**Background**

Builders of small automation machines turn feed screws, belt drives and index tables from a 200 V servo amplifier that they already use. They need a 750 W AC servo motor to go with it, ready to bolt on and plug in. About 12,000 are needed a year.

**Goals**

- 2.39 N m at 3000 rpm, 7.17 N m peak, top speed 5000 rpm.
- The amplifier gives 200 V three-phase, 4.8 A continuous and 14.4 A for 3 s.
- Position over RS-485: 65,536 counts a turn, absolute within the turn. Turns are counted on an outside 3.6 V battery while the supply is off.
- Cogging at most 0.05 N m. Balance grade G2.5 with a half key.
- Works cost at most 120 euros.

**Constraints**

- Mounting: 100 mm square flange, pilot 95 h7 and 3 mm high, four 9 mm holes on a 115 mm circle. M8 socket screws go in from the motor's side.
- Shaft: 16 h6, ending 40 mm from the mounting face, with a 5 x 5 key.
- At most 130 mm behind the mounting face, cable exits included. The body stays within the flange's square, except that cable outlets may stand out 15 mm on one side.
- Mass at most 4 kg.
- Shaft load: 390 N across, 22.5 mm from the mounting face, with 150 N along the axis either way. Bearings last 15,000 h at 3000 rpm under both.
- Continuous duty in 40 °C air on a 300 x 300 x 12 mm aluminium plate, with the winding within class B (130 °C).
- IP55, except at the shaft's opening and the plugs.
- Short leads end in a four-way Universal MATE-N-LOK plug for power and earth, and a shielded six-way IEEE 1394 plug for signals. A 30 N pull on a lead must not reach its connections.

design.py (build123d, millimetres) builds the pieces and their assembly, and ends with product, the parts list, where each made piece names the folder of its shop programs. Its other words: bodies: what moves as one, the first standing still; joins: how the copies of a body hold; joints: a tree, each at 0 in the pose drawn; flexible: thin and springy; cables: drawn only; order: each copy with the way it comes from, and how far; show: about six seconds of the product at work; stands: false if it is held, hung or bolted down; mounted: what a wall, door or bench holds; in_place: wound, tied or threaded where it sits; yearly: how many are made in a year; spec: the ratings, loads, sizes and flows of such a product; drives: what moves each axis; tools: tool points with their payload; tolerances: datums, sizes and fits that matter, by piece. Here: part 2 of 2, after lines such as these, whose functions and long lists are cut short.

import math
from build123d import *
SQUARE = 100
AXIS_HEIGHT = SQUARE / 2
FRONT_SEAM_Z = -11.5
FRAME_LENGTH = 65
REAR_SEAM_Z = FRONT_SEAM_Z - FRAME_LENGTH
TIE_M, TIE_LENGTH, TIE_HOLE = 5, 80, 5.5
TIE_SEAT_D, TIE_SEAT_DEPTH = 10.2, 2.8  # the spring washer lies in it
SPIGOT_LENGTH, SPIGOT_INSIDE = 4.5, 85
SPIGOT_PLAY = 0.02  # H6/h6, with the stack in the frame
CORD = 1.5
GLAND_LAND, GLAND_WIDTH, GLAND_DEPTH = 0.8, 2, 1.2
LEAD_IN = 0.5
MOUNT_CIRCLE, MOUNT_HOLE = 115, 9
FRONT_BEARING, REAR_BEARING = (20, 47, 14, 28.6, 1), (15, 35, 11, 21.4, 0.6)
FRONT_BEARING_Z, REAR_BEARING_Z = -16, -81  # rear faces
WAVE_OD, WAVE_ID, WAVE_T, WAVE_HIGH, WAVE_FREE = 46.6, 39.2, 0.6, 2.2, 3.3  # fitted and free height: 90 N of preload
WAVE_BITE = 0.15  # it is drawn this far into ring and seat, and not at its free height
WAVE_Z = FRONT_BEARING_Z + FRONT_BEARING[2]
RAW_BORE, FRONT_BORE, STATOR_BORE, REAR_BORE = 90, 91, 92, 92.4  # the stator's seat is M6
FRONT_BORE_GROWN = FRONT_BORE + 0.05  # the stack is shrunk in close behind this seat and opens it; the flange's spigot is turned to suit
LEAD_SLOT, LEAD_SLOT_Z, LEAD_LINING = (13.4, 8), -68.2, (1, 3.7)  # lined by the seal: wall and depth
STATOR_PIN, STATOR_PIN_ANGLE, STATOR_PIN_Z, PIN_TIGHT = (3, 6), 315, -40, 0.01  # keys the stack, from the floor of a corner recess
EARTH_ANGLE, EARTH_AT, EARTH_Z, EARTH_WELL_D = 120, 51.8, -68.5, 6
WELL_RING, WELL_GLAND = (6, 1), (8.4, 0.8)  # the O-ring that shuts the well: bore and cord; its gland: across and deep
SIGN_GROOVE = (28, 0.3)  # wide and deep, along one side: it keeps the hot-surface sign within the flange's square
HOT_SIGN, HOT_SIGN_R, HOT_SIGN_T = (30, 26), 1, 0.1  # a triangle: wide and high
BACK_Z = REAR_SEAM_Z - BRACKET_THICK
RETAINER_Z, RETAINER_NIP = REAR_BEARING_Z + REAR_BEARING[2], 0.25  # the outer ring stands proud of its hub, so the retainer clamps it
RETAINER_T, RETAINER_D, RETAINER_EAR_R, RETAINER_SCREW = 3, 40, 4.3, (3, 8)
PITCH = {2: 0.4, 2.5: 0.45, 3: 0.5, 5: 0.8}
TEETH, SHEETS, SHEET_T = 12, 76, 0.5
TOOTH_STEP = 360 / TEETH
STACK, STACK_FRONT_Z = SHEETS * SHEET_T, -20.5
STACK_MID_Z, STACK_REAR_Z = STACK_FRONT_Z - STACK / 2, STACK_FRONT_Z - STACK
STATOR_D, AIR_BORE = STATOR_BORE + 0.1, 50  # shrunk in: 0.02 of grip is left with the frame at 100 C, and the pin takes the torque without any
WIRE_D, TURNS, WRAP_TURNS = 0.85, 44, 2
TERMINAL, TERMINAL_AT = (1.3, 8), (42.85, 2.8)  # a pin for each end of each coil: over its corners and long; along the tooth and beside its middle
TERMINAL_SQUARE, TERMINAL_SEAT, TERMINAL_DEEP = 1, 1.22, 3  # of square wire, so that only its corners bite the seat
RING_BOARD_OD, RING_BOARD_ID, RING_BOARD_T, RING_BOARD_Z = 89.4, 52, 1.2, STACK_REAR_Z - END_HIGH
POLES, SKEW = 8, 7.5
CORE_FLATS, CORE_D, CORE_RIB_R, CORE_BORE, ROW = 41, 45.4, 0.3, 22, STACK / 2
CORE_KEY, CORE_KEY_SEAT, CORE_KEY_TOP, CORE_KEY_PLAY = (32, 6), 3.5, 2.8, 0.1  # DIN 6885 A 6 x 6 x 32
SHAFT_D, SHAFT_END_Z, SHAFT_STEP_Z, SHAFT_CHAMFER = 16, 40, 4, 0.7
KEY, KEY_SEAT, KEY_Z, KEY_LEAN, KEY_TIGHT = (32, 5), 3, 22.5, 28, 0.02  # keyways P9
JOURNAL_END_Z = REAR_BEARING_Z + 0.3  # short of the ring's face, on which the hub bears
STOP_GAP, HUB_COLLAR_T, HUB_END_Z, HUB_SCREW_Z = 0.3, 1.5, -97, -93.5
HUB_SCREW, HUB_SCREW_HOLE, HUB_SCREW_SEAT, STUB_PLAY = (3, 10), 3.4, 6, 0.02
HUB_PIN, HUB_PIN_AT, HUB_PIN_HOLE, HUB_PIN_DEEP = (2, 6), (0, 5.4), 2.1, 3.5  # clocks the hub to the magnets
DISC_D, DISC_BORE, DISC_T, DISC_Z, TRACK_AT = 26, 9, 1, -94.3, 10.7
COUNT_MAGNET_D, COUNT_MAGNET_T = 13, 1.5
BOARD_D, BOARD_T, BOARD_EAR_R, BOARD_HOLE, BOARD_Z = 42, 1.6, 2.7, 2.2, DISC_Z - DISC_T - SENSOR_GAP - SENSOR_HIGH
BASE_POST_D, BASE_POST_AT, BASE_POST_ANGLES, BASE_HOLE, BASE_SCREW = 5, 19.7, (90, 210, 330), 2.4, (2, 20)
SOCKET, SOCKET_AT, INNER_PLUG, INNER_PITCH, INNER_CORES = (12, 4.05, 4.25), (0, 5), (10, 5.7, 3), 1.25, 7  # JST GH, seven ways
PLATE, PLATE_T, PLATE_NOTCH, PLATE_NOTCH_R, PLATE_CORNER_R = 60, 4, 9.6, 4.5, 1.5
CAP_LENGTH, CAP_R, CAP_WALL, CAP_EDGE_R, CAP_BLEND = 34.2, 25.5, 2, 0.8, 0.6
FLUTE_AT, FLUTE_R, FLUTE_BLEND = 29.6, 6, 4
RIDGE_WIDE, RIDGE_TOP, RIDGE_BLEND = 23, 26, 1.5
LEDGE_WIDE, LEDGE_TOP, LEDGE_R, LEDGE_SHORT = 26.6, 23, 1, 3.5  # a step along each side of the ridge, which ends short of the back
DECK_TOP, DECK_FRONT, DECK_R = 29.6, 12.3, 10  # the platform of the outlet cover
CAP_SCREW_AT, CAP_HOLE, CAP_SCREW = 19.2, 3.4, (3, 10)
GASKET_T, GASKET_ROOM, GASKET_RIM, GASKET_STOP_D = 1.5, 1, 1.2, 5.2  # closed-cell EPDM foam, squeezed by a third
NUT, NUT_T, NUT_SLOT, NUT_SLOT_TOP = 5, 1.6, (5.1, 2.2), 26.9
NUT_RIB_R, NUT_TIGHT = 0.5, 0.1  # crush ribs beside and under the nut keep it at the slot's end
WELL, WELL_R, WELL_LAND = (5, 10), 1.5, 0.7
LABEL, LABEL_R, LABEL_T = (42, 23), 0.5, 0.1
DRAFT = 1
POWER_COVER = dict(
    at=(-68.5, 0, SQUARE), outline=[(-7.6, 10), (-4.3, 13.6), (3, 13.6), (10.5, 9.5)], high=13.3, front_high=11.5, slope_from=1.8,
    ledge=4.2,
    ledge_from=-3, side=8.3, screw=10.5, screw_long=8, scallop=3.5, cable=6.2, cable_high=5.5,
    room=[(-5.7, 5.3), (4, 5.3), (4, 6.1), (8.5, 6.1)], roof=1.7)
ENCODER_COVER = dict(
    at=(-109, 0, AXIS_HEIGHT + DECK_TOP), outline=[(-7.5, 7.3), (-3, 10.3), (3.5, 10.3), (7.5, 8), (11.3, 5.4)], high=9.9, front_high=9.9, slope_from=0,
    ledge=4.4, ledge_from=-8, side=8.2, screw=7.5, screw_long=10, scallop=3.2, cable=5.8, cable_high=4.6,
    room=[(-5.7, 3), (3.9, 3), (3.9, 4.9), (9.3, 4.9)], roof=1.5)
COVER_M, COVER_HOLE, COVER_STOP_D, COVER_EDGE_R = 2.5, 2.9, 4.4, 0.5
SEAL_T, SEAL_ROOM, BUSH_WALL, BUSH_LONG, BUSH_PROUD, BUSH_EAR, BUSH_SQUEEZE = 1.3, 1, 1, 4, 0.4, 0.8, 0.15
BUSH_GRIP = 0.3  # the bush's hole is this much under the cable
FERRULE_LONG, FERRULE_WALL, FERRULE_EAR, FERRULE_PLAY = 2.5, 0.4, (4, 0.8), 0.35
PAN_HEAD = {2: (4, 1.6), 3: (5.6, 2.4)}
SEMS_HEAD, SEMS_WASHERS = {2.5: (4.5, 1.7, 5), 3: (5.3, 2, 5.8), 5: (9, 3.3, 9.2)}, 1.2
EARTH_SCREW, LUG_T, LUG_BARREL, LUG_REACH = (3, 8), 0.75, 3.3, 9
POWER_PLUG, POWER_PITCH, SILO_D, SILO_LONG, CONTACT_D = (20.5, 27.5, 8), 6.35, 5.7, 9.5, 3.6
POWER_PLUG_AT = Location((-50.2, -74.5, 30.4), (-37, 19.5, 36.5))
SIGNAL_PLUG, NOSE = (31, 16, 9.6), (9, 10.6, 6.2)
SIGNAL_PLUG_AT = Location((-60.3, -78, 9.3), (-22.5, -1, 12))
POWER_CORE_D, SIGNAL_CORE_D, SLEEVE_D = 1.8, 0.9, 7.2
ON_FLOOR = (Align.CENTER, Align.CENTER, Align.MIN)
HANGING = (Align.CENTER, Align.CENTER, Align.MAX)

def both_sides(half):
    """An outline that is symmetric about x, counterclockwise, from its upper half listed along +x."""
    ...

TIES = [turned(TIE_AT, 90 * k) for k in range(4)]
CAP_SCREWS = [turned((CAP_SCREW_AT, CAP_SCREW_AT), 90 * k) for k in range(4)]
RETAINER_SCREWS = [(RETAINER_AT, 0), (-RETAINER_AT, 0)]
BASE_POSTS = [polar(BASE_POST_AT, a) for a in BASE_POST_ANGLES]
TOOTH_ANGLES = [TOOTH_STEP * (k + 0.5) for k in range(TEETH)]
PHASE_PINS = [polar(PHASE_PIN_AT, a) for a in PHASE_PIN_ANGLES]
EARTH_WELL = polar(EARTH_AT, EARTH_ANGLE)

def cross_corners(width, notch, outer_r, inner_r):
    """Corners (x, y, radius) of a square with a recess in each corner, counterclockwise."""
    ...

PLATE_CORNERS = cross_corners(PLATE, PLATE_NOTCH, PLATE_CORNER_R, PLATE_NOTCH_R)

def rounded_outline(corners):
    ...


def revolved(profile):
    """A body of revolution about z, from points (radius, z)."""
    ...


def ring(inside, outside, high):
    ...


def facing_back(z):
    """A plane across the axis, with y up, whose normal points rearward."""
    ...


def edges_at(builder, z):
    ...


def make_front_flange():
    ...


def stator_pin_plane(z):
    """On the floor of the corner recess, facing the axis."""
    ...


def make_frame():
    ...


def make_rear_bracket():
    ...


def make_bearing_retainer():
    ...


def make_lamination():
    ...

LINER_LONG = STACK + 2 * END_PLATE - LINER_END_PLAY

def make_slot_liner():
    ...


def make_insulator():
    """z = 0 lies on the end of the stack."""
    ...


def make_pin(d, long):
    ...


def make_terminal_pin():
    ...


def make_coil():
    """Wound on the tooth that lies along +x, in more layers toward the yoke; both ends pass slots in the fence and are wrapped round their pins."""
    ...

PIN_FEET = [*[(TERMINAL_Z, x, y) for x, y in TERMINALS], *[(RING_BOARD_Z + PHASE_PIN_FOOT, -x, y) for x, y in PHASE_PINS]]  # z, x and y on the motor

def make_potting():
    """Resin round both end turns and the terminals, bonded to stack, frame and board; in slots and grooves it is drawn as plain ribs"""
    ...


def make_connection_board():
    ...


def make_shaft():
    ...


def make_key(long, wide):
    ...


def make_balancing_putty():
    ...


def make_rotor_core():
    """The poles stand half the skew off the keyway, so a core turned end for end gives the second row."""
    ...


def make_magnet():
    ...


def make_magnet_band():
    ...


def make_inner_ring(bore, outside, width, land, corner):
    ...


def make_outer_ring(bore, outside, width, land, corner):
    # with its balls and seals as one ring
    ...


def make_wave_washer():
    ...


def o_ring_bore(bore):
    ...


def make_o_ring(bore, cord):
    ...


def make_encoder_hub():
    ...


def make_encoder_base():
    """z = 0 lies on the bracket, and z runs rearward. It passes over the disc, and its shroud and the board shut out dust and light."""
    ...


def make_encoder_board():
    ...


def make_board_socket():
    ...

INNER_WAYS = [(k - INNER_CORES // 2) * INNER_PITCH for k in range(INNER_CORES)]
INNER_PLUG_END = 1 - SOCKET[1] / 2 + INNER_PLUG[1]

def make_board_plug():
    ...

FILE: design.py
def cap_section(wall, top):
    """The fluted barrel and the ridge on it, at the plate."""
    with BuildSketch(mode=Mode.PRIVATE) as section:
        Circle(CAP_R - wall)
        with PolarLocations(FLUTE_AT, 4, 45):
            Circle(FLUTE_R + wall, mode=Mode.SUBTRACT)
        fillet(section.vertices().filter_by(lambda v: abs(v.X) > 1 and abs(v.Y) > 1), FLUTE_BLEND - wall)
        Rectangle(RIDGE_WIDE - 2 * wall, top, align=(Align.CENTER, Align.MIN))
        fillet(section.vertices().filter_by(lambda v: v.Y > 0 and abs(abs(v.X) - RIDGE_WIDE / 2 + wall) < 0.01), RIDGE_BLEND - wall / 4)
    return section.sketch


def gasket_outline(play=0.0):
    """The recess under the cap's plate, which leaves a rim and a stop round each screw."""
    inset = GASKET_RIM + play
    with BuildSketch(mode=Mode.PRIVATE) as outline:
        add(rounded_outline(cross_corners(PLATE - 2 * inset, PLATE_NOTCH, PLATE_CORNER_R, PLATE_NOTCH_R + inset)))
        with Locations(*CAP_SCREWS):
            Circle(GASKET_STOP_D / 2 + play, mode=Mode.SUBTRACT)
    return outline.sketch


OUTLET_Z = ENCODER_COVER["at"][0] - BACK_Z
NUT_PLACES = [(side * ENCODER_COVER["screw"], OUTLET_Z) for side in (-1, 1)]  # x and z on the cap


def cap_room():
    with BuildPart(mode=Mode.PRIVATE) as room:
        with BuildSketch():
            add(cap_section(CAP_WALL, RIDGE_TOP - CAP_WALL))
        extrude(amount=CAP_WALL - CAP_LENGTH)
        draft(room.faces().filter_by(Plane.XY, reverse=True), Plane.XY.reverse(), DRAFT)
        with BuildSketch():
            add(gasket_outline())
        extrude(amount=-GASKET_ROOM)
    return room.part


def on_top(y):
    """A level plane on the cap; its y runs rearward."""
    return Plane((0, y, 0), x_dir=(1, 0, 0), z_dir=(0, 1, 0))


def deck_holes():
    """The cable's well and the screw holes."""
    with BuildPart(mode=Mode.PRIVATE) as holes:
        with BuildSketch(on_top(DECK_TOP)):
            with Locations((0, -OUTLET_Z)):
                RectangleRounded(*WELL, WELL_R)
        extrude(amount=RIDGE_TOP - DECK_TOP - 2 * CAP_WALL)
        draft(holes.faces().filter_by(Plane.XZ, reverse=True), on_top(DECK_TOP).reverse(), DRAFT)
        with BuildSketch(on_top(DECK_TOP)):
            with Locations(*[(x, -z) for x, z in NUT_PLACES]):
                Circle(COVER_HOLE / 2)
        extrude(amount=NUT_SLOT_TOP - DECK_TOP)
    return holes.part


def cap_deck():
    """The platform of the outlet cover: its sides are those of the ridge, and its front is round."""
    spread = (DECK_TOP - LEDGE_TOP) * math.tan(math.radians(2 * DRAFT))
    with BuildPart(mode=Mode.PRIVATE) as deck:
        with BuildSketch(facing_back(-PLATE_T)):
            Rectangle(RIDGE_WIDE, 2 * PLATE)
        extrude(amount=CAP_LENGTH - PLATE_T, taper=DRAFT)
        with BuildSketch(on_top(LEDGE_TOP)):
            with Locations((0, DECK_FRONT - spread)):
                RectangleRounded(RIDGE_WIDE + 2 * spread, PLATE, DECK_R + spread, align=(Align.CENTER, Align.MIN))
        extrude(amount=DECK_TOP - LEDGE_TOP, taper=2 * DRAFT, mode=Mode.INTERSECT)
    return deck.part


def cap_outside():
    """z = 0 lies on the bracket."""
    slot_end, deck, holes = OUTLET_Z + NUT / 2 + 0.1, cap_deck(), deck_holes()
    with BuildPart() as cap:
        with BuildSketch(facing_back(0)):
            add(rounded_outline(PLATE_CORNERS))
        extrude(amount=PLATE_T, taper=DRAFT)
        fillet(edges_at(cap, -PLATE_T), CAP_BLEND)
        with BuildSketch(facing_back(-PLATE_T)):
            add(cap_section(0, RIDGE_TOP))
        extrude(amount=CAP_LENGTH - PLATE_T, taper=DRAFT)
        fillet(cap.faces().filter_by(Plane.XY).sort_by(Axis.Z)[1].inner_wires()[0].edges(), CAP_BLEND)
        add(deck)
        fillet({*cap.faces().sort_by(Axis.Z)[0].edges(), *cap.faces().filter_by(Plane.XZ).sort_by(Axis.Y)[-1].edges()}, CAP_EDGE_R)
        with BuildSketch(facing_back(-PLATE_T)):
            with Locations((0, LEDGE_TOP)):
                RectangleRounded(LEDGE_WIDE, LEDGE_TOP / 2, LEDGE_R, align=(Align.CENTER, Align.MAX))
        extrude(amount=CAP_LENGTH - PLATE_T - LEDGE_SHORT, taper=DRAFT)
        add(holes, mode=Mode.SUBTRACT)
        with Locations(*CAP_SCREWS):
            Cone(CAP_HOLE / 2 + 0.05, CAP_HOLE / 2, PLATE_T, align=HANGING, mode=Mode.SUBTRACT)
        # two slots in the back take the square nuts of the outlet cover
        with BuildSketch(Plane.XY.offset(slot_end)):
            with Locations(*[(x, NUT_SLOT_TOP - NUT_SLOT[1] / 2) for x, z in NUT_PLACES]):
                Rectangle(*NUT_SLOT)
        extrude(amount=CAP_LENGTH / 2, dir=(0, 0, -1), taper=-0.5, mode=Mode.SUBTRACT)
        off = NUT_RIB_R - NUT_TIGHT / 2
        for across, down in ((NUT / 2 + off, NUT_T / 2), (NUT / 2 - 0.7, NUT_T + off)):
            with Locations(*[(x + side * across, NUT_SLOT_TOP - down, slot_end) for x, z in NUT_PLACES for side in (-1, 1)]):
                Cylinder(NUT_RIB_R, NUT, align=HANGING)
    return cap.part


def make_encoder_cap():
    with BuildPart() as cap:
        add(cap_outside())
        add(cap_room(), mode=Mode.SUBTRACT)
    return cap.part


def make_cap_gasket():
    with BuildPart() as gasket:
        with BuildSketch():
            add(gasket_outline(0.1))
            add(cap_section(CAP_WALL, RIDGE_TOP - CAP_WALL), mode=Mode.SUBTRACT)
        extrude(amount=GASKET_T)
    return gasket.part


def make_label():
    with BuildPart() as label:
        with BuildSketch():
            RectangleRounded(*LABEL, LABEL_R)
        extrude(amount=LABEL_T)
    return label.part


def make_hot_sign():
    wide, high = HOT_SIGN
    with BuildPart() as sign:
        with BuildSketch():
            add(rounded_outline([(-wide / 2, -high / 2, HOT_SIGN_R), (wide / 2, -high / 2, HOT_SIGN_R), (0, high / 2, HOT_SIGN_R)]))
        extrude(amount=HOT_SIGN_T)
    return sign.part


def cover_screws(cover):
    return [(0, side * cover["screw"]) for side in (-1, 1)]


def cover_front(cover):
    return cover["outline"][-1][0]


def above_roof(cover, lower=0.0):
    """What lies above a cover's top, which may fall toward the cable."""
    front, high = cover_front(cover), cover["high"] - lower
    fall = (cover["high"] - cover["front_high"]) * 2
    with BuildPart(mode=Mode.PRIVATE) as above:
        with BuildSketch(Plane.XZ):
            Polygon((-PLATE, high), (cover["slope_from"], high), (2 * front - cover["slope_from"], high - fall), (2 * front, PLATE), (-PLATE, PLATE), align=None)
        extrude(amount=PLATE, both=True)
    return above.part


def arch(cover, radius):
    """The section of a cable bush, in the plane across the cable."""
    with BuildSketch(mode=Mode.PRIVATE) as section:
        with BuildLine():
            foot = radius + 0.1
            top = ThreePointArc((radius, cover["cable_high"]), (0, cover["cable_high"] + radius), (-radius, cover["cable_high"]))
            Polyline(top @ 1, (-foot, 0), (foot, 0), top @ 0)
        make_face()
    return section.sketch


def cover_room(cover):
    """The hollow of a cover, and the notch in its front wall that squeezes the bush."""
    with BuildPart(mode=Mode.PRIVATE) as room:
        with BuildSketch(Plane.XY.offset(SEAL_ROOM)) as plan:
            Polygon(*both_sides(cover["room"]), align=None)
            fillet(plan.vertices().group_by(Axis.X)[0], 1)
        extrude(amount=cover["high"], taper=DRAFT)
        add(above_roof(cover, cover["roof"]), mode=Mode.SUBTRACT)
        with BuildSketch(Plane.YZ.offset(cover_front(cover) - BUSH_LONG)):
            add(arch(cover, cover["cable"] / 2 + BUSH_WALL - BUSH_SQUEEZE))
        extrude(amount=2 * BUSH_LONG)
    return room.part


def outlet_cover(cover):
    with BuildPart() as shell:
        with BuildSketch(Plane.XY.offset(SEAL_ROOM)):
            Polygon(*both_sides(cover["outline"]), align=None)
        extrude(amount=cover["high"], taper=DRAFT)
        fillet(shell.edges().filter_by(Plane.XY, reverse=True), 1)
        add(above_roof(cover), mode=Mode.SUBTRACT)
        # ledges for the two screws
        for side in (-1, 1):
            with BuildSketch(Plane.XY.offset(cover["ledge"])):
                with Locations((cover["ledge_from"] + PLATE / 2, side * (cover["side"] + PLATE / 2))):
                    Rectangle(PLATE, PLATE)
            extrude(amount=cover["high"], taper=-DRAFT, mode=Mode.SUBTRACT)
        with Locations(*[(x, y, cover["ledge"]) for x, y in cover_screws(cover)]):
            Cone(cover["scallop"] - 0.2, cover["scallop"] + 0.05, cover["high"], align=ON_FLOOR, mode=Mode.SUBTRACT)
        roof = shell.faces().filter_by(lambda f: f.center().Z > cover["ledge"] + 1 and f.normal_at().Z > 0.9)
        fillet(roof.edges().filter_by(lambda e: sum(e in f.edges() for f in roof) == 1), COVER_EDGE_R)
        with Locations(*cover_screws(cover)):
            Cylinder(COVER_STOP_D / 2, SEAL_ROOM, align=ON_FLOOR)  # stops that limit the seal's squeeze
            Cone(COVER_HOLE / 2, COVER_HOLE / 2 + 0.05, cover["ledge"], align=ON_FLOOR, mode=Mode.SUBTRACT)
        add(cover_room(cover), mode=Mode.SUBTRACT)
    return shell.part


def outlet_seal(cover, window):
    """L-shaped: a flat gasket, and a bush round the cable whose ears lie behind the cover's front wall."""
    front, radius = cover_front(cover), cover["cable"] / 2 + BUSH_WALL
    back, wall = front - BUSH_LONG, cover["room"][-1][0]
    with BuildPart() as seal:
        with BuildSketch() as plan:
            Polygon(*both_sides(cover["outline"]), align=None)
            fillet(plan.vertices(), 1)
            add(window, mode=Mode.SUBTRACT)
            with Locations(*cover_screws(cover)):
                Circle(COVER_STOP_D / 2 + 0.1, mode=Mode.SUBTRACT)
            with Locations(*[(0, y + math.copysign(COVER_STOP_D / 2, y)) for x, y in cover_screws(cover)]):
                Rectangle(COVER_STOP_D - 0.4, COVER_STOP_D, mode=Mode.SUBTRACT)
        extrude(amount=SEAL_T)
        with BuildSketch(Plane.YZ.offset(back)):
            add(arch(cover, radius))
        extrude(amount=BUSH_LONG + BUSH_PROUD)
        with Locations((back, 0, 0)):
            Box(wall - back - 0.1, 2 * (radius + BUSH_EAR), cover["cable_high"] + 1, align=(Align.MIN, Align.CENTER, Align.MIN))
        with BuildSketch(Plane.YZ.offset(back)):
            with Locations((0, cover["cable_high"])):
                Circle((cover["cable"] - BUSH_GRIP) / 2)
        extrude(amount=BUSH_LONG + BUSH_PROUD, mode=Mode.SUBTRACT)
    return seal.part


def make_power_cover():
    return outlet_cover(POWER_COVER)


def make_encoder_cover():
    return outlet_cover(ENCODER_COVER)


def make_power_seal():
    """Its collar lines the frame's slot, and keeps the cores off the metal."""
    wall, deep = LEAD_LINING
    with BuildSketch() as slot:
        with Locations((LEAD_SLOT_Z - POWER_COVER["at"][0], 0)):
            SlotOverall(*LEAD_SLOT, rotation=90)
    with BuildSketch() as window:
        offset(slot.sketch, -wall)
    with BuildPart() as seal:
        add(outlet_seal(POWER_COVER, window.sketch))
        extrude(slot.sketch, amount=deep, dir=(0, 0, -1), taper=DRAFT)
        extrude(window.sketch, amount=deep, dir=(0, 0, -1), taper=-DRAFT, mode=Mode.SUBTRACT)
    return seal.part


def make_encoder_seal():
    with BuildSketch() as window:
        RectangleRounded(WELL[1] + 2 * WELL_LAND, WELL[0] + 2 * WELL_LAND, WELL_R)
    return outlet_seal(ENCODER_COVER, window.sketch)


def make_ferrule(cover):
    """Crimped on the jacket behind the bush. Its ears are wider than the cover's notch and than its narrow room, so they take pull, push and twist."""
    with BuildPart() as ferrule:
        Cylinder(cover["cable"] / 2 + FERRULE_WALL, FERRULE_LONG, align=ON_FLOOR)
        with Locations((0, 0, FERRULE_LONG)):
            Box(FERRULE_EAR[0], 2 * (cover["room"][-1][1] - FERRULE_PLAY), FERRULE_EAR[1], align=HANGING)
        Hole(cover["cable"] / 2)
    return ferrule.part


def pan_screw(size, length, head, high, washer=0.0):
    """A cross-recessed pan head; with a washer diameter it has a captive plain and spring washer under the head."""
    lift = SEMS_WASHERS if washer else 0
    with BuildPart() as screw:
        with Locations((0, 0, lift)):
            Cylinder(head / 2, high, align=ON_FLOOR)
        fillet(screw.edges().sort_by(Axis.Z)[-1], 0.55 * high)
        if washer:
            Cylinder(washer / 2, 0.4 * lift, align=ON_FLOOR)
            Cylinder(head / 2 - 0.1, 0.9 * lift, align=ON_FLOOR)
        with Locations((0, 0, lift)):
            Cylinder(size / 2, length, align=HANGING)
        chamfer(screw.edges().sort_by(Axis.Z)[0], 0.12 * size)
        for plane in (Plane.XZ, Plane.YZ):
            with BuildSketch(plane):
                with Locations((0, lift + high)):
                    Trapezoid(0.52 * head, 0.6 * high, 55, rotation=180, align=(Align.CENTER, Align.MIN))
            extrude(amount=0.06 * head, both=True, mode=Mode.SUBTRACT)
    return screw.part


def make_pan_screw(size, length):
    return pan_screw(size, length, *PAN_HEAD[size])


def make_sems_screw(size, length):
    return pan_screw(size, length, *SEMS_HEAD[size])


def make_hub_screw():
    size, length = HUB_SCREW
    with BuildPart() as screw:
        Cylinder(2.75, size, align=ON_FLOOR)
        Cylinder(size / 2, length, align=HANGING)
        with BuildSketch(Plane.XY.offset(size)):
            RegularPolygon(1.25, 6, major_radius=False)
        extrude(amount=-1.65, mode=Mode.SUBTRACT)
    return screw.part


def make_square_nut():
    with BuildPart() as nut:
        Box(NUT, NUT, NUT_T, align=HANGING)
        Hole(COVER_M / 2)
    return nut.part


def make_earth_lug():
    with BuildPart() as lug:
        with BuildSketch():
            Circle(2.85)
            Rectangle(5, 2.8, align=(Align.MIN, Align.CENTER))
            Circle(1.6, mode=Mode.SUBTRACT)
        extrude(amount=LUG_T)
        with BuildSketch(Plane.YZ.offset(4.2)):
            with Locations((0, LUG_BARREL / 2)):
                Circle(LUG_BARREL / 2)
                Circle(LUG_BARREL / 2 - LUG_T, mode=Mode.SUBTRACT)
        extrude(amount=LUG_REACH - 4.2)
    return lug.part


POWER_WAYS = [(k - 1.5) * POWER_PITCH for k in range(4)]


def make_power_plug():
    long, wide, high = POWER_PLUG
    with BuildPart() as plug:
        Box(long, wide, high, align=(Align.MIN, Align.CENTER, Align.CENTER))
        fillet(plug.edges().filter_by(Axis.X), 0.6)
        with BuildSketch(Plane.YZ):
            with Locations(*[(y, 0) for y in POWER_WAYS]):
                Circle(SILO_D / 2)
            Rectangle(3 * POWER_PITCH, SILO_D / 2)
            with Locations((POWER_WAYS[0], 0)):
                Rectangle(SILO_D / 2, SILO_D - 0.2, align=(Align.MAX, Align.CENTER))  # the flat that keys it
        extrude(amount=-SILO_LONG)
        # a latch at each end, the raised rim, the tab on top and the eye for a cable tie below
        for side in (-1, 1):
            with BuildSketch():
                Polygon(*[(x, side * (wide / 2 + y)) for x, y in ((0, -0.9), (0, 0), (-8, 1), (-8, -0.6), (-6.5, -0.6), (-6, -0.2))][::side], align=None)
            extrude(amount=high / 2 - 0.6, both=True)
        Box(6, wide - 1, high + 1.2, align=(Align.MIN, Align.CENTER, Align.CENTER))
        with Locations((8, -wide / 4 - 2, high / 2)):
            Box(3, 3.5, 2.6, align=ON_FLOOR)
        with BuildSketch(Plane.YZ.offset(long - 3)):
            with Locations((0.5, -high / 2)):
                Rectangle(14, 4.8, align=(Align.CENTER, Align.MAX))
                Rectangle(7.5, 3.2, align=(Align.CENTER, Align.MAX), mode=Mode.SUBTRACT)
        extrude(amount=2.5)
        with BuildSketch(Plane.YZ):
            with Locations(*[(y, 0) for y in POWER_WAYS]):
                Circle(CONTACT_D / 2)
        extrude(amount=long, both=True, mode=Mode.SUBTRACT)
    return plug.part


def make_power_contact():
    """A socket contact, from its mouth at z = 0 to its crimp."""
    return revolved([(1.1, 0), (1.35, 0), (1.35, 8), (CONTACT_D / 2, 8), (CONTACT_D / 2, 11), (1.35, 11), (1.35, 19), (0.95, 19), (0.95, 15), (0, 15), (0, 7), (1.1, 7)])


def make_signal_shell():
    long, wide, high = SIGNAL_PLUG
    from_face = (Align.MIN, Align.CENTER, Align.CENTER)
    with BuildPart() as shell:
        with BuildSketch(Plane.XZ):
            Polygon(*both_sides([(0, high / 2 - 1), (2.2, high / 2), (17, high / 2), (17.5, high / 2 - 0.6), (27.5, high / 2 - 0.6), (28, high / 2), (long, high / 2)]), align=None)
        extrude(amount=wide / 2, both=True)
        chamfer(shell.edges().filter_by(Axis.X), 0.4)
        # a latch arm and a ribbed button on each side
        with Locations(*[(-4, side * (wide / 2 - 1.3), 0) for side in (-1, 1)]):
            Box(4, 2.6, 4.6, align=from_face)
        with Locations(*[(x, side * wide / 2, 0) for x in (10, 28.5) for side in (-1, 1)]):
            Box(0.7, 1.6, high - 3, mode=Mode.SUBTRACT)
        with Locations(*[(18.7 + 1.3 * k, side * wide / 2, 0) for k in range(5) for side in (-1, 1)]):
            Box(0.6, 0.8, high - 3, mode=Mode.SUBTRACT)
        # the stepped seam of its two halves, the slits over the buttons, and the windows of the latches
        for side in (-1, 1):
            with BuildSketch(Plane.XZ.offset(side * wide / 2)):
                with BuildLine():
                    Polyline((-4, 0), (-1.5, 0), (-1.5, -0.6), (0.3, -0.6), (0.3, 0), (4, 0), (4, -1.6), (7.5, -1.6), (7.5, 0), (10, 0))
                    Line((12.5, -high / 2), (12.5, high / 2))
                trace(line_width=0.2)
            extrude(amount=0.2, both=True, mode=Mode.SUBTRACT)
            with Locations((22.5, side * (wide / 2 - 1.4), high / 2)):
                Box(8, 0.6, 3, mode=Mode.SUBTRACT)
            with Locations((-4, side * (wide / 2 - 1.3), 0)):
                Box(2, 1.2, 3, align=from_face, mode=Mode.SUBTRACT)
        Box(3, *NOSE[1:], align=from_face, mode=Mode.SUBTRACT)
        with BuildSketch(Plane.YZ.offset(long)):
            Circle(ENCODER_COVER["cable"] / 2 + 0.2)
        extrude(amount=-long / 2, mode=Mode.SUBTRACT)
    return shell.part


def nose_section(inset):
    """Two corners are cut off, which keys the plug."""
    wide, high = NOSE[1] / 2 - inset, NOSE[2] / 2 - inset
    with BuildSketch(mode=Mode.PRIVATE) as section:
        Polygon(*both_sides([(-wide, high - 0.5), (0.5 - wide, high), (wide - 1.6, high), (wide, high - 1.6)]), align=None)
    return section.sketch


def make_signal_shield():
    with BuildPart() as shield:
        with BuildSketch(Plane.YZ.offset(3)):
            add(nose_section(0))
            add(nose_section(0.3), mode=Mode.SUBTRACT)
        extrude(amount=-NOSE[0] - 1.5)
    return shield.part


def make_signal_insert():
    with BuildPart() as insert:
        with BuildSketch(Plane.YZ.offset(3)):
            add(nose_section(0.3))
        extrude(amount=-NOSE[0] - 1.5)
        with BuildSketch(Plane.YZ.offset(1.5 - NOSE[0])):
            add(nose_section(0))
        extrude(amount=-1.5)
        with Locations((-NOSE[0], 0, 0)):
            Box(12, 6.8, 2.6, mode=Mode.SUBTRACT)
    return insert.part


MOTOR = Pos(0, 0, AXIS_HEIGHT) * Plane.YZ.location


def at(z, x=0.0, y=0.0):
    """A place on the motor, facing the shaft's end."""
    return MOTOR * Pos(x, y, z)


def rearward(z, x=0.0, y=0.0):
    """The same place, turned about the upright to face the back."""
    return at(z, x, y) * Rot(0, 180, 0)


def on_rotor(z):
    return at(z) * Rot(0, 0, KEY_LEAN)


def key_place(z, floor):
    return on_rotor(z) * Plane((0, floor, 0), x_dir=(0, 0, 1), z_dir=(0, 1, 0)).location


def screw_places(cover):
    return [Pos(cover["at"]) * Pos(x, y, cover["ledge"]) for x, y in cover_screws(cover)]


def ferrule_place(cover):
    return Pos(cover["at"]) * Pos(cover_front(cover) - BUSH_LONG - FERRULE_LONG, 0, cover["cable_high"]) * Rot(0, 90, 0)


ROWS = [on_rotor(STACK_MID_Z + ROW / 2), on_rotor(STACK_MID_Z - ROW / 2) * Rot(0, 180, 0)]
GLAND_MIDDLE = GLAND_LAND + GLAND_WIDTH / 2
SPIGOT_LAND = SPIGOT_LENGTH - 2 * LEAD_IN  # from the seam to where a spigot bears
EARTH_PLACE = rearward(EARTH_Z, *EARTH_WELL) * Rot(0, 0, -EARTH_ANGLE)
STATOR_PIN_PLACE = MOTOR * stator_pin_plane(STATOR_PIN_Z).location
SOCKET_PLACE = rearward(BOARD_Z - BOARD_T) * Pos(*SOCKET_AT)
HOT_SIGN_PLACE = Pos(REAR_SEAM_Z + FRAME_LENGTH / 2, SIGN_GROOVE[1] - SQUARE / 2, AXIS_HEIGHT) * Plane.XZ.location

if __name__ == "__main__":
    lamination, insulator, coil = make_lamination(), make_insulator(), make_coil()
    liner, terminal = make_slot_liner(), make_terminal_pin()
    core, magnet, band, putty = make_rotor_core(), make_magnet(), make_magnet_band(), make_balancing_putty()
    tie_screw, retainer_screw, base_screw = make_sems_screw(TIE_M, TIE_LENGTH), make_pan_screw(*RETAINER_SCREW), make_pan_screw(*BASE_SCREW)
    cap_screw, nut, contact = make_sems_screw(*CAP_SCREW), make_square_nut(), make_power_contact()
    power_screw, encoder_screw = [make_sems_screw(COVER_M, cover["screw_long"]) for cover in (POWER_COVER, ENCODER_COVER)]
    assembly = Compound(children=[
        at(0) * make_front_flange(),  # Front flange-1
        at(REAR_SEAM_Z) * make_frame(),  # Frame-1
        at(REAR_SEAM_Z) * make_rear_bracket(),  # Rear bracket-1
        at(FRONT_SEAM_Z - GLAND_MIDDLE) * make_o_ring(o_ring_bore(FRONT_BORE), CORD),  # Front O-ring-1
        at(REAR_SEAM_Z + GLAND_MIDDLE) * make_o_ring(o_ring_bore(REAR_BORE), CORD),  # Rear O-ring-1
        at(REAR_SEAM_Z + WELL_GLAND[1] / 2, *EARTH_WELL) * make_o_ring(*WELL_RING),  # Earth well O-ring-1
        *[rearward(BACK_Z + TIE_SEAT_DEPTH, x, y) * tie_screw for x, y in TIES],  # Tie screw
        *[at(STACK_REAR_Z + k * SHEET_T) * lamination for k in range(SHEETS)],  # Lamination
        *[place * insulator for place in (at(STACK_FRONT_Z), rearward(STACK_REAR_Z))],  # Insulator
        STATOR_PIN_PLACE * make_pin(*STATOR_PIN),  # Stator pin-1
        *[at(STACK_MID_Z) * Rot(0, 0, k * TOOTH_STEP) * liner for k in range(TEETH)],  # Slot liner
        *[rearward(*foot) * terminal for foot in PIN_FEET],  # Terminal pin
        *[at(STACK_MID_Z) * Rot(0, 0, a) * coil for a in TOOTH_ANGLES],  # Coil
        at(0) * make_potting(),  # Stator potting-1
        rearward(RING_BOARD_Z) * make_connection_board(),  # Connection board-1
        on_rotor(0) * make_shaft(),  # Shaft-1
        key_place(KEY_Z, SHAFT_D / 2 - KEY_SEAT) * make_key(*KEY),  # Output key-1
        key_place(STACK_MID_Z, CORE_BORE / 2 - CORE_KEY_SEAT) * make_key(*CORE_KEY),  # Core key-1
        *[row * core for row in ROWS],  # Rotor core
        *[row * Rot(0, 0, SKEW / 2 + k * 360 / POLES) * magnet for row in ROWS for k in range(POLES)],  # Magnet
        *[row * Rot(0, 0, SKEW / 2) * band for row in ROWS],  # Magnet band
        *[row * putty for row in ROWS],  # Balancing putty
        at(FRONT_BEARING_Z) * make_inner_ring(*FRONT_BEARING),  # Front bearing inner ring-1
        at(FRONT_BEARING_Z) * make_outer_ring(*FRONT_BEARING),  # Front bearing outer ring-1
        at(REAR_BEARING_Z) * make_inner_ring(*REAR_BEARING),  # Rear bearing inner ring-1
        at(REAR_BEARING_Z) * make_outer_ring(*REAR_BEARING),  # Rear bearing outer ring-1
        at(WAVE_Z - WAVE_BITE) * make_wave_washer(),  # Wave washer-1
        at(RETAINER_Z) * make_bearing_retainer(),  # Bearing retainer-1
        *[at(RETAINER_Z + RETAINER_T, x, y) * retainer_screw for x, y in RETAINER_SCREWS],  # Retainer screw
        EARTH_PLACE * make_earth_lug(),  # Earth lug-1
        EARTH_PLACE * Pos(0, 0, LUG_T) * make_sems_screw(*EARTH_SCREW),  # Earth screw-1
        on_rotor(REAR_BEARING_Z) * make_encoder_hub(),  # Encoder hub-1
        on_rotor(JOURNAL_END_Z - HUB_PIN[1] / 2) * Pos(*HUB_PIN_AT) * make_pin(*HUB_PIN),  # Hub pin-1
        rearward(HUB_SCREW_Z) * make_hub_screw(),  # Hub screw-1
        rearward(DISC_Z) * ring(DISC_BORE, DISC_D, DISC_T),  # Code disc-1
        rearward(DISC_Z - DISC_T) * ring(DISC_BORE, COUNT_MAGNET_D, COUNT_MAGNET_T),  # Count magnet-1
        rearward(BACK_Z) * make_encoder_base(),  # Encoder base-1
        rearward(BOARD_Z) * make_encoder_board(),  # Encoder board-1
        *[rearward(BOARD_Z - BOARD_T, x, y) * base_screw for x, y in BASE_POSTS],  # Encoder screw
        SOCKET_PLACE * make_board_socket(),  # Board socket-1
        SOCKET_PLACE * make_board_plug(),  # Board plug-1
        at(BACK_Z - GASKET_T) * make_cap_gasket(),  # Cap gasket-1
        at(BACK_Z) * make_encoder_cap(),  # Encoder cap-1
        *[rearward(BACK_Z - PLATE_T, x, y) * cap_screw for x, y in CAP_SCREWS],  # Cap screw
        *[at(BACK_Z + z, x, NUT_SLOT_TOP) * Rot(-90, 0, 0) * nut for x, z in NUT_PLACES],  # Square nut
        rearward(BACK_Z - CAP_LENGTH) * make_label(),  # Label-1
        HOT_SIGN_PLACE * make_hot_sign(),  # Hot surface sign-1
        Pos(POWER_COVER["at"]) * make_power_seal(),  # Power seal-1
        Pos(POWER_COVER["at"]) * make_power_cover(),  # Power cover-1
        ferrule_place(POWER_COVER) * make_ferrule(POWER_COVER),  # Power ferrule-1
        Pos(ENCODER_COVER["at"]) * make_encoder_seal(),  # Encoder seal-1
        Pos(ENCODER_COVER["at"]) * make_encoder_cover(),  # Encoder cover-1
        ferrule_place(ENCODER_COVER) * make_ferrule(ENCODER_COVER),  # Encoder ferrule-1
        *[place * power_screw for place in screw_places(POWER_COVER)],  # Power cover screw
        *[place * encoder_screw for place in screw_places(ENCODER_COVER)],  # Encoder cover screw
        POWER_PLUG_AT * make_power_plug(),  # Power plug-1
        *[POWER_PLUG_AT * Pos(2 - SILO_LONG, y, 0) * Rot(0, 90, 0) * contact for y in POWER_WAYS],  # Power contact
        SIGNAL_PLUG_AT * make_signal_shell(),  # Encoder plug shell-1
        SIGNAL_PLUG_AT * make_signal_shield(),  # Encoder plug shield-1
        SIGNAL_PLUG_AT * make_signal_insert(),  # Encoder plug insert-1
    ])


def spot(place, point):
    return [round(v, 2) for v in (place * Pos(point)).position]


def heading(place, way):
    return [round(v, 3) for v in (place * Pos(way)).position - place.position]

def cable(d, colour, points, first, last, held=None):
    """A cable on the housing through points; it leaves and arrives along first and last, and held gives its way where a hole guides it."""
    units = [(Vector(b) - Vector(a)).normalized() for a, b in zip(points, points[1:])]
    ways = [Vector(first), *[a + b for a, b in zip(units, units[1:])], Vector(last)]
    for k, way in (held or {}).items():
        ways[k] = Vector(way)
    return {"d": d, "finish": colour, "through": [["housing", list(p), [round(v, 3) for v in way.normalized()]] for p, way in zip(points, ways)]}


def jacket_start(cover):
    return spot(ferrule_place(cover), (0, 0, 0))


def jacket_exit(cover):
    return spot(ferrule_place(cover), (0, 0, FERRULE_LONG + BUSH_LONG + BUSH_PROUD))


def inside(z, x, y):
    return spot(at(z), (x, y, 0))


def beside(point, y, z):
    return [point[0], point[1] + y, point[2] + z]


def copies(piece, count):
    return [f"{piece}-{k + 1}" for k in range(count)]


def put(names, way, travel):
    return {"put": [names] if isinstance(names, str) else names, "from": way, "travel": travel}


def male(size, length):
    return [{"male": True, "d": size, "pitch": PITCH[size], "from": [0, 0, 0], "to": [0, 0, SEMS_WASHERS - length]}]


def sems(size, length, grams):
    return {"bought": f"pan head screw M{size} x {length} with captive spring and plain washer, JIS B1188", "material": "steel", "finish": "zinc steel",
            "grams": grams, "threads": male(size, length)}


def fit(d, z, size):
    """The band of a seat or spigot on the motor's axis, about its size as drawn."""
    return {"at": [round(d / 2, 3), 0, z], "size": size}


FRONT, REAR, UP, DOWN = (1, 0, 0), (-1, 0, 0), (0, 0, 1), (0, 0, -1)
KEY_WAY = heading(on_rotor(0), (0, 1, 0))

# Supply and signals. The amplifier, with its overload trip, dynamic brake and stop contactor, stands in its own cabinet.
#   U, V, W: 200 V three-phase PWM from the amplifier, 4.8 A rated, 14.4 A peak for 3 s; power plug 1 to 3, cores of 0.75 mm2 in ETFE for 150 C, three soldered pins, connection board, terminal pins, twelve coils in star
#   earth: power plug 4, green core, ring lug on bare metal of the frame. All four cores are short, and fixed in view before rotor and bracket go in.
#   5 V, 0.15 A: from the amplifier; encoder plug 1 and 2, board socket, sensor with its LED, and 3.3 V regulators for controller and transceiver
#   3.6 V, 20 uA: outside battery; encoder plug 3 and 4, a diode, then the controller and the two magnetic latches that count turns
#   RS-485 pair: encoder plug 5 and 6; angle, turns and faults go to the amplifier. There is no brake, fan or stop button on the motor.
#   screen: the encoder plug's shield, braid, drain wire, board socket 7, a plated hole of the board, and its screw into the bracket
POWER_RUN = [(-44.5, 1.5, 108), (-21, 11, 116), (-8, 16.5, 117.5), (6, 20, 114), (21.5, 20.5, 103), (34.5, 16.5, 85), (45, 10, 61.5), (49.5, 2, 40),
             (47.5, -10, 21.5), (36, -26.5, 9.5), (20, -42.5, 5.5)]
SLEEVE_FROM, SLEEVE_TO = (-2.5, -56, 8), (-14, -62.5, 9.5)
SLEEVE_WAY = (Vector(SLEEVE_TO) - Vector(SLEEVE_FROM)).normalized()
SIGNAL_RUN = [(-89, 10, 85), (-89, 22.5, 88.5), (-84.5, 37, 93), (-69, 46, 90), (-48, 55, 76.5), (-18, 55, 47), (5, 52.5, 25), (19, 35, 11.5), (29, 15, 4),
              (31, -0.5, 3.2), (26.5, -19, 5.5), (12.5, -47, 11.5), (-2, -66, 13.5), (-16.5, -74.5, 12)]
CORE_Z = -69.7
POWER_CORES = [  # colour, place in the jacket, place in the frame's slot, way behind the board as (x, y)
    ("red", (1, 1), 1.5, [(5.6, 41.2), (12.5, 37.3), (21.5, 30.5)]),
    ("white", (1, -1), 0.5, [(3.9, 39.9), (10.7, 35.3)]),
    ("black", (-1, -1), -0.5, []),
    ("green", (-1, 1), -1.5, [(-3, 37), (-9.2, 30.6), (-16.5, 30.6)])]  # the earth core has the most slack, so a pull reaches it last
CORE_ENDS = [*[(rearward(CORE_Z) * Pos(x, y + TERMINAL_SQUARE / 2), (0, -1, 0)) for x, y in PHASE_PINS], (EARTH_PLACE * Pos(LUG_REACH, 0, LUG_BARREL / 2), (-1, 0, 0))]
SERVICE_LOOP = [(-114.5, 10, DOWN), (-114.5, -12, DOWN), (-111.6, -14.9, FRONT), (-108.7, -12, UP), (-108.7, 12.5, UP), (-105.7, 15.5, FRONT), (-102.7, 12.5, DOWN)]  # z, y and way
SIGNAL_COLOURS = ("red", "black", "orange", "white", "blue", "grey", "green")


def power_core_inside(k):
    colour, (y, z), across, run = POWER_CORES[k]
    x, (end, way) = across * (POWER_CORE_D + 0.1), CORE_ENDS[k]
    points = [beside(jacket_start(POWER_COVER), y, z), inside(CORE_Z, x, SQUARE / 2 - 0.5 + z), inside(CORE_Z, x, REAR_BORE / 2),
              *[inside(CORE_Z, *place) for place in run], spot(end, (0, 0, 0))]
    return cable(POWER_CORE_D, f"{colour} plastic", points, REAR, heading(end, way), {1: DOWN, 2: DOWN})


def power_core_outside(k):
    colour, (y, z) = POWER_CORES[k][:2]
    contact, mouth = [spot(POWER_PLUG_AT, (x, POWER_WAYS[k], 0)) for x in (POWER_PLUG[0] - 9, POWER_PLUG[0] - 2)]
    into = heading(POWER_PLUG_AT, REAR)
    return cable(POWER_CORE_D, f"{colour} plastic", [beside(SLEEVE_TO, -1 if k < 2 else 1, 1 if k % 2 else -1), mouth, contact], SLEEVE_WAY, into, {1: into})


def signal_core(k):
    """A loop behind the board lets the cap lift far enough for a finger to reach the plug."""
    x, tier = (k - INNER_CORES // 2) * 0.55, k % 2 - 0.5
    well = [inside(ENCODER_COVER["at"][0] - 1.3 * tier, x, y) for y in (DECK_TOP - 0.2, RIDGE_TOP - CAP_WALL - 1)]
    points = [beside(jacket_start(ENCODER_COVER), x, 1.3 * tier), *well, *[inside(z, INNER_WAYS[k], y) for z, y, way in SERVICE_LOOP],
              spot(SOCKET_PLACE, (-INNER_WAYS[k], INNER_PLUG_END, SOCKET[2] / 2))]
    return cable(SIGNAL_CORE_D, f"{SIGNAL_COLOURS[k]} plastic", points, REAR, DOWN, dict(enumerate([DOWN, DOWN, *[way for z, y, way in SERVICE_LOOP]], 1)))


LAMINATIONS, COILS, MAGNETS = copies("Lamination", SHEETS), copies("Coil", TEETH), copies("Magnet", 2 * POLES)
LINERS, PINS, PUTTIES = copies("Slot liner", TEETH), copies("Terminal pin", len(PIN_FEET)), copies("Balancing putty", 2)
COIL_PINS, LEAD_PINS = PINS[:2 * TEETH], PINS[2 * TEETH:]
BLACK_PAINT, BLACK_PLASTIC, FILLED = "#18181a paint", "#202022 plastic", "PBT-GF30 V0"
POWER_PLUG_NAME = "Universal MATE-N-LOK plug, 4 ways, with socket contacts, 600 V 15 A"
SIGNAL_PLUG_NAME = "shielded IEEE 1394 cable plug, 6 ways"

product = {
    "name": "750 W AC servo motor",
    "yearly": 12000,
    "pieces": {
        "Front flange": {"folder": "front_flange", "material": "aluminium A380", "finish": BLACK_PAINT},
        "Frame": {"folder": "frame", "material": "aluminium 6063-T6", "finish": BLACK_PAINT},
        "Rear bracket": {"folder": "rear_bracket", "material": "aluminium A380", "finish": BLACK_PAINT},
        "Lamination": {"folder": "lamination", "material": "electrical steel M400-50A", "finish": "steel"},
        "Insulator": {"folder": "insulator", "material": FILLED, "finish": "#e4dcc4 plastic"},
        "Slot liner": {"folder": "slot_liner", "material": "PET", "finish": "#f0efe6 plastic"},
        "Connection board": {"folder": "connection_board", "material": "FR4", "finish": "green plastic"},
        "Shaft": {"folder": "shaft", "material": "steel C45", "finish": "bright steel"},
        "Rotor core": {"folder": "rotor_core", "material": "sintered steel", "finish": "steel"},
        "Bearing retainer": {"folder": "bearing_retainer", "material": "steel DC01", "finish": "zinc steel"},
        "Encoder hub": {"folder": "encoder_hub", "material": "aluminium 6061-T6", "finish": "aluminium"},
        "Encoder base": {"folder": "encoder_base", "material": "PPS-GF40", "finish": BLACK_PLASTIC},
        "Encoder board": {"folder": "encoder_board", "material": "FR4", "finish": "green plastic"},
        "Encoder cap": {"folder": "encoder_cap", "material": FILLED, "finish": BLACK_PLASTIC},
        "Cap gasket": {"folder": "cap_gasket", "material": "foam", "finish": "black rubber"},
        "Label": {"folder": "label", "material": "PET", "finish": "#d4d4d2 plastic"},
        "Power cover": {"folder": "power_cover", "material": FILLED, "finish": BLACK_PLASTIC},
        "Encoder cover": {"folder": "encoder_cover", "material": FILLED, "finish": BLACK_PLASTIC},
        "Power seal": {"folder": "power_seal", "material": "rubber NBR", "finish": "black rubber"},
        "Encoder seal": {"folder": "encoder_seal", "material": "rubber NBR", "finish": "black rubber"},
        "Coil": {"bought": f"enamelled copper winding wire {WIRE_D} mm, class F, {TURNS} turns", "material": "copper", "finish": "copper", "grams": 25.3},
        "Stator potting": {"bought": "filled epoxy potting resin, class F, 1.9 g/cm3", "material": "epoxy", "finish": "#4a3226 plastic", "grams": 91},
        "Terminal pin": {"bought": f"square wire terminal pin {TERMINAL_SQUARE} x {TERMINAL[1]}, tinned brass", "material": "brass", "finish": "tin", "grams": 0.07},
        "Stator pin": {"bought": "ISO2338 {}x{}".format(*STATOR_PIN)},
        "Hub pin": {"bought": "ISO2338 {}x{}".format(*HUB_PIN)},
        "Balancing putty": {"bought": "two-part epoxy balancing putty, 2 g/cm3", "material": "epoxy", "finish": "#3c6e50 plastic", "grams": 0.32},
        "Magnet": {"bought": "sintered NdFeB magnet N42SH, crowned, nickel plated", "material": "neodymium", "finish": "nickel", "grams": 6.1},
        "Magnet band": {"bought": "aramid cloth tape in epoxy, wound on and cured", "material": "aramid fabric", "finish": "#c8a83c plastic", "grams": 1.1},
        # both bearings are ordered as 2RZ C3: sealed, with polyurea grease for 150 C, and with clearance left on their tight, warm journals
        "Front bearing inner ring": {"bought": "BEARING 6204", "grams": 30},
        "Front bearing outer ring": {"bought": "BEARING 6204", "grams": 76},
        "Rear bearing inner ring": {"bought": "BEARING 6202", "grams": 13},
        "Rear bearing outer ring": {"bought": "BEARING 6202", "grams": 32},
        "Wave washer": {"bought": f"wave spring washer for bearing 6204, {WAVE_OD} x {WAVE_ID} x {WAVE_T}, {WAVE_FREE} high when free", "material": "spring steel", "finish": "bright steel", "grams": 2.3, "flexible": True},
        "Output key": {"bought": "parallel key DIN6885 A 5 x 5 x 32, steel C45", "material": "steel C45", "finish": "bright steel", "grams": 6},
        "Core key": {"bought": "parallel key DIN6885 A 6 x 6 x 32, steel C45", "material": "steel C45", "finish": "bright steel", "grams": 8.6},
        "Front O-ring": {"bought": f"ORING {o_ring_bore(FRONT_BORE):g}x{CORD}"},
        "Rear O-ring": {"bought": f"ORING {o_ring_bore(REAR_BORE):g}x{CORD}"},
        "Earth well O-ring": {"bought": "ORING {}x{}".format(*WELL_RING)},
        "Tie screw": {"bought": f"long pan head screw M{TIE_M} x {TIE_LENGTH} with captive spring washer, JIS B1188", "material": "steel", "finish": "zinc steel", "grams": 14.2,
                      "threads": [{"male": True, "d": TIE_M, "pitch": PITCH[TIE_M], "from": [0, 0, 25 - TIE_LENGTH], "to": [0, 0, SEMS_WASHERS - TIE_LENGTH]}]},
        "Retainer screw": {"bought": "ISO7045 M{}x{}".format(*RETAINER_SCREW)},
        "Encoder screw": {"bought": "ISO7045 M{}x{}".format(*BASE_SCREW)},
        "Hub screw": {"bought": "ISO4762 M{}x{}".format(*HUB_SCREW)},
        "Cap screw": sems(*CAP_SCREW, 0.9),
        "Power cover screw": sems(COVER_M, POWER_COVER["screw_long"], 0.55),
        "Encoder cover screw": sems(COVER_M, ENCODER_COVER["screw_long"], 0.6),
        "Earth screw": sems(*EARTH_SCREW, 0.8),
        "Square nut": {"bought": "square nut DIN562 M2.5", "material": "steel", "finish": "zinc steel", "grams": 0.25,
                       "threads": [{"male": False, "d": COVER_M, "pitch": PITCH[COVER_M], "from": [0, 0, 0], "to": [0, 0, -NUT_T]}]},
        "Earth lug": {"bought": "bare crimp ring terminal R1.25-3, M3, 0.5-1.5 mm2", "material": "copper, tinned", "finish": "tin", "grams": 0.42},
        "Hot surface sign": {"bought": "stick-on hot surface warning sign, ISO 7010 W017, 30 mm wide, polyester for 150 C", "material": "PET", "finish": "#f4c20d plastic", "grams": 0.05},
        "Code disc": {"bought": f"reflective glass code disc {DISC_D} x {DISC_BORE} x {DISC_T} for iC-PZ2656, 256 lines and a pseudo-random track", "material": "glass", "finish": "chrome", "grams": 1.2},
        "Count magnet": {"bought": "ring magnet 13 x 9 x 1.5, magnetised across, neodymium N35SH", "material": "neodymium", "finish": "nickel", "grams": 0.8},
        "Board socket": {"bought": "JST GH socket SM07B-GHS-TB, 7 ways, keyed", "material": "PA6", "finish": "white plastic", "grams": 0.25},
        "Board plug": {"bought": "JST GH plug GHR-07V-S, 7 ways, keyed", "material": "PA6", "finish": "white plastic", "grams": 0.2},
        "Power ferrule": {"bought": "crimp strain relief with two ears, for 6.2 mm cable", "material": "brass", "finish": "tin", "grams": 0.3},
        "Encoder ferrule": {"bought": "crimp strain relief with two ears, for 5.8 mm cable", "material": "brass", "finish": "tin", "grams": 0.25},
        "Power plug": {"bought": POWER_PLUG_NAME, "material": "PA6", "finish": "#f2f0e8 plastic", "grams": 5},
        "Power contact": {"bought": POWER_PLUG_NAME, "material": "brass", "finish": "tin", "grams": 0.5},
        "Encoder plug shell": {"bought": SIGNAL_PLUG_NAME, "material": "PBT", "finish": "#8c8e90 plastic", "grams": 6},
        "Encoder plug shield": {"bought": SIGNAL_PLUG_NAME, "material": "steel", "finish": "nickel", "grams": 0.9},
        "Encoder plug insert": {"bought": SIGNAL_PLUG_NAME, "material": "PBT", "finish": "black plastic", "grams": 1},
    },
    "bodies": {
        "housing": ["Frame-1"],
        "rotor": ["Shaft-1", "Output key-1", "Core key-1", *copies("Rotor core", 2), *MAGNETS, *copies("Magnet band", 2), *PUTTIES, "Front bearing inner ring-1",
                  "Rear bearing inner ring-1", "Encoder hub-1", "Hub pin-1", "Hub screw-1", "Code disc-1", "Count magnet-1"],
    },
    "joins": [
        *[[sheet, "Frame-1", "press"] for sheet in LAMINATIONS],
        *[[a, b, "weld"] for a, b in zip(LAMINATIONS, LAMINATIONS[1:])],
        *[[coil, insulator, "tie"] for coil in COILS for insulator in copies("Insulator", 2)],  # wound on under tension
        *[[coil, liner, "tie"] for coil, liner in zip(COILS, LINERS)],
        *[[pin, "Insulator-2", "press"] for pin in COIL_PINS],
        *[[pin, COILS[k // 2], "solder"] for k, pin in enumerate(COIL_PINS)],
        *[[pin, "Connection board-1", "solder"] for pin in PINS],
        ["Stator pin-1", "Frame-1", "press"],
        *[["Stator potting-1", piece, "glue"] for piece in ("Frame-1", LAMINATIONS[0], LAMINATIONS[-1], *copies("Insulator", 2), *COILS, "Connection board-1")],
        *[[piece, "Shaft-1", "press"] for piece in ("Output key-1", "Core key-1", *copies("Rotor core", 2), "Front bearing inner ring-1", "Rear bearing inner ring-1", "Hub pin-1")],
        *[[putty, f"Rotor core-{k + 1}", "glue"] for k, putty in enumerate(PUTTIES)],
        *[[magnet, f"Rotor core-{k // POLES + 1}", "glue"] for k, magnet in enumerate(MAGNETS)],
        *[[f"Magnet band-{k // POLES + 1}", magnet, "glue"] for k, magnet in enumerate(MAGNETS)],
        # thread lock on the screws that have no spring washer; a left-hand thread wouldn't help the hub, since the shaft turns both ways
        ["Hub screw-1", "Shaft-1", "glue"], *[[screw, "Rear bracket-1", "glue"] for screw in (*copies("Retainer screw", 2), *copies("Encoder screw", 3))],
        ["Code disc-1", "Encoder hub-1", "glue"], ["Count magnet-1", "Encoder hub-1", "glue"],
        ["Board socket-1", "Encoder board-1", "solder"], ["Label-1", "Encoder cap-1", "glue"], ["Hot surface sign-1", "Frame-1", "glue"],
        *[[nut, "Encoder cap-1", "press"] for nut in copies("Square nut", 2)],
        ["Board plug-1", "Board socket-1", "press"],  # it latches, and comes out again by its lever
    ],
    "joints": [{"name": "shaft", "type": "hinge", "on": "housing", "moves": "rotor", "at": [0, 0, AXIS_HEIGHT], "axis": FRONT}],
    # all twelve coils drive all sixteen magnets, with no gearing; rated torque is at 3000 rpm, and the speed is the top one of 5000 rpm
    "drives": [{"joint": "shaft", "by": ["Coil-1", "Magnet-1"], "rated": 2.39, "peak": 7.17, "speed": 5000 * 6, "brake": False}],
    "tools": [{"on": "Shaft-1", "at": [KEY_Z, 0, AXIS_HEIGHT], "payload_kg": 40}],
    "cables": [
        cable(POWER_COVER["cable"], "#262628 rubber", [jacket_start(POWER_COVER), jacket_exit(POWER_COVER), *POWER_RUN, SLEEVE_FROM], FRONT, SLEEVE_WAY, {1: FRONT}),
        cable(SLEEVE_D, "#262628 rubber", [SLEEVE_FROM, SLEEVE_TO], SLEEVE_WAY, SLEEVE_WAY),
        cable(ENCODER_COVER["cable"], "#262628 rubber", [jacket_start(ENCODER_COVER), jacket_exit(ENCODER_COVER), *SIGNAL_RUN, spot(SIGNAL_PLUG_AT, (SIGNAL_PLUG[0], 0, 0))],
              FRONT, heading(SIGNAL_PLUG_AT, REAR), {1: FRONT}),
        *[power_core_inside(k) for k in range(4)],
        *[power_core_outside(k) for k in range(4)],
        *[signal_core(k) for k in range(INNER_CORES)],
    ],
    "order": [
        {"group": "connection board", "steps": [{"put": ["Connection board-1"]}, put(LEAD_PINS, REAR, 10)]},
        {"group": "rear insulator", "steps": [{"put": ["Insulator-2"]}, put(COIL_PINS, REAR, 10)]},
        {"group": "stator", "steps": [
            {"put": LAMINATIONS[:1]}, *[put(sheet, FRONT, 5) for sheet in LAMINATIONS[1:]], put("Insulator-1", FRONT, 10), put(LINERS, REAR, LINER_LONG + 5),
            put("@rear insulator", REAR, 10), {"put": COILS, "in_place": "wound"}, put("@connection board", REAR, 10)]},
        # the rotor is magnetised and balanced before its bearings go on; the rear one is clamped in the bracket first, and pressed on by its inner ring
        {"group": "rotor", "steps": [
            {"put": ["Shaft-1"]}, put("Hub pin-1", REAR, 15), put("Core key-1", KEY_WAY, 10), put("Rotor core-1", REAR, 75), put("Rotor core-2", REAR, 55),
            put(MAGNETS[:POLES], FRONT, 70), put(MAGNETS[POLES:], REAR, 55), {"put": ["Magnet band-1"], "in_place": "wound"}, {"put": ["Magnet band-2"], "in_place": "wound"},
            put(PUTTIES[0], FRONT, 65), put(PUTTIES[1], REAR, 40), put(["Front bearing inner ring-1", "Front bearing outer ring-1"], FRONT, 60),
            {"group": "bracket", "steps": [
                {"put": ["Rear bracket-1"]}, put(["Rear bearing inner ring-1", "Rear bearing outer ring-1"], FRONT, 15), put("Bearing retainer-1", FRONT, 10),
                put(copies("Retainer screw", 2), FRONT, 15), put("Rear O-ring-1", FRONT, 15)]},
            put("@bracket", REAR, 30)]},
        # each cable is drawn through its seal's bush, and its ferrule is crimped, before the cores get contacts or a lug
        {"group": "power lead", "steps": [{"put": ["Power seal-1"]}, put("Power ferrule-1", REAR, 15)]},
        {"group": "encoder lead", "steps": [{"put": ["Encoder seal-1"]}, put("Encoder ferrule-1", REAR, 15)]},
        {"group": "frame", "steps": [
            {"put": ["Frame-1"]}, put("@stator", REAR, 70), put("Stator pin-1", heading(STATOR_PIN_PLACE, DOWN), 10), {"put": ["Stator potting-1"], "in_place": "poured"},
            put("@power lead", UP, 10), {"put": ["Earth lug-1"], "path": [heading(EARTH_PLACE, (12, 0, 0)), (-15, 0, 0)]}, put("Earth screw-1", REAR, 20),
            put("Power cover-1", UP, 15), put(copies("Power cover screw", 2), UP, 20), put("Earth well O-ring-1", REAR, 5)]},
        {"group": "encoder board", "steps": [{"put": ["Encoder board-1"]}, put("Board socket-1", REAR, 5)]},
        # the encoder's cores pass the cap's well before their contacts are latched in the board plug
        {"group": "cap", "steps": [
            {"put": ["Encoder cap-1"]}, put(copies("Square nut", 2), REAR, 15), put("Cap gasket-1", FRONT, 5),
            put("@encoder lead", UP, 10), put("Encoder cover-1", UP, 15), put(copies("Encoder cover screw", 2), UP, 20)]},
        {"put": ["Front flange-1"]}, put("Wave washer-1", REAR, 20), put("Front O-ring-1", REAR, 10), put("@frame", REAR, 10), put("@rotor", REAR, 125),
        put(copies("Tie screw", 4), REAR, TIE_LENGTH + 5),
        put("Encoder hub-1", REAR, 25), put("Hub screw-1", REAR, 20), put("Code disc-1", REAR, 10), put("Count magnet-1", REAR, 10),
        put("Encoder base-1", REAR, 20), put("@encoder board", REAR, 10), put(copies("Encoder screw", 3), REAR, 25), put("Board plug-1", UP, 8),
        put("@cap", REAR, 30), put(copies("Cap screw", 4), REAR, 40),
        put("Output key-1", KEY_WAY, 10), put("Label-1", REAR, 5), put("Hot surface sign-1", (0, -1, 0), 5),
        put(["Encoder plug shell-1", "Encoder plug shield-1", "Encoder plug insert-1"], UP, 20), put(["Power plug-1", *copies("Power contact", 4)], UP, 20),
    ],
    "show": [
        {"move": {"shaft": 90}, "seconds": 0.7}, {"move": {"shaft": 180}, "seconds": 0.7}, {"move": {"shaft": -180}, "seconds": 1.4},
        {"move": {"shaft": 1080}, "seconds": 2.4, "steady": True}, {"move": {"shaft": 1440}, "seconds": 1}],
    "tolerances": {
        "Front flange": {"features": [fit(FRONT_BORE_GROWN - SPIGOT_PLAY, FRONT_SEAM_Z - SPIGOT_LAND, "js6")]},
        "Rear bracket": {"features": [fit(REAR_BORE - SPIGOT_PLAY, SPIGOT_LAND, "js6")]},
        "Frame": {"features": [fit(FRONT_BORE, FRAME_LENGTH - SPIGOT_LAND, "JS6"), fit(REAR_BORE, SPIGOT_LAND, "JS6"),
                               fit(STATOR_BORE, STACK_MID_Z - REAR_SEAM_Z, [-0.028, 0])]},  # the stator's seat lies under its size, down to M6's limit
        "Lamination": {"features": [fit(STATOR_D, SHEET_T / 2, [-0.05, 0.05])]},
    },
    "stands": False,
    "mounted": ["Front flange-1"],
    "spec": {
        "grams": 3500,
        "volts": 200, "watts": 750,  # three-phase from the amplifier, which holds the fuses; the watts are those at the shaft
        "ip": 55,  # but for the shaft's opening and the plugs
        "mates": [["Front flange-1", f"PCD {MOUNT_CIRCLE}"]],
        "loads": [{"on": "Shaft-1", "newtons": 390, "way": DOWN, "at": [KEY_Z, 0, AXIS_HEIGHT]},
                  {"on": "Shaft-1", "newtons": 150, "way": FRONT, "at": [SHAFT_END_Z, 0, AXIS_HEIGHT]}, {"joint": "shaft", "newton_metres": 7.17}],
    },
}
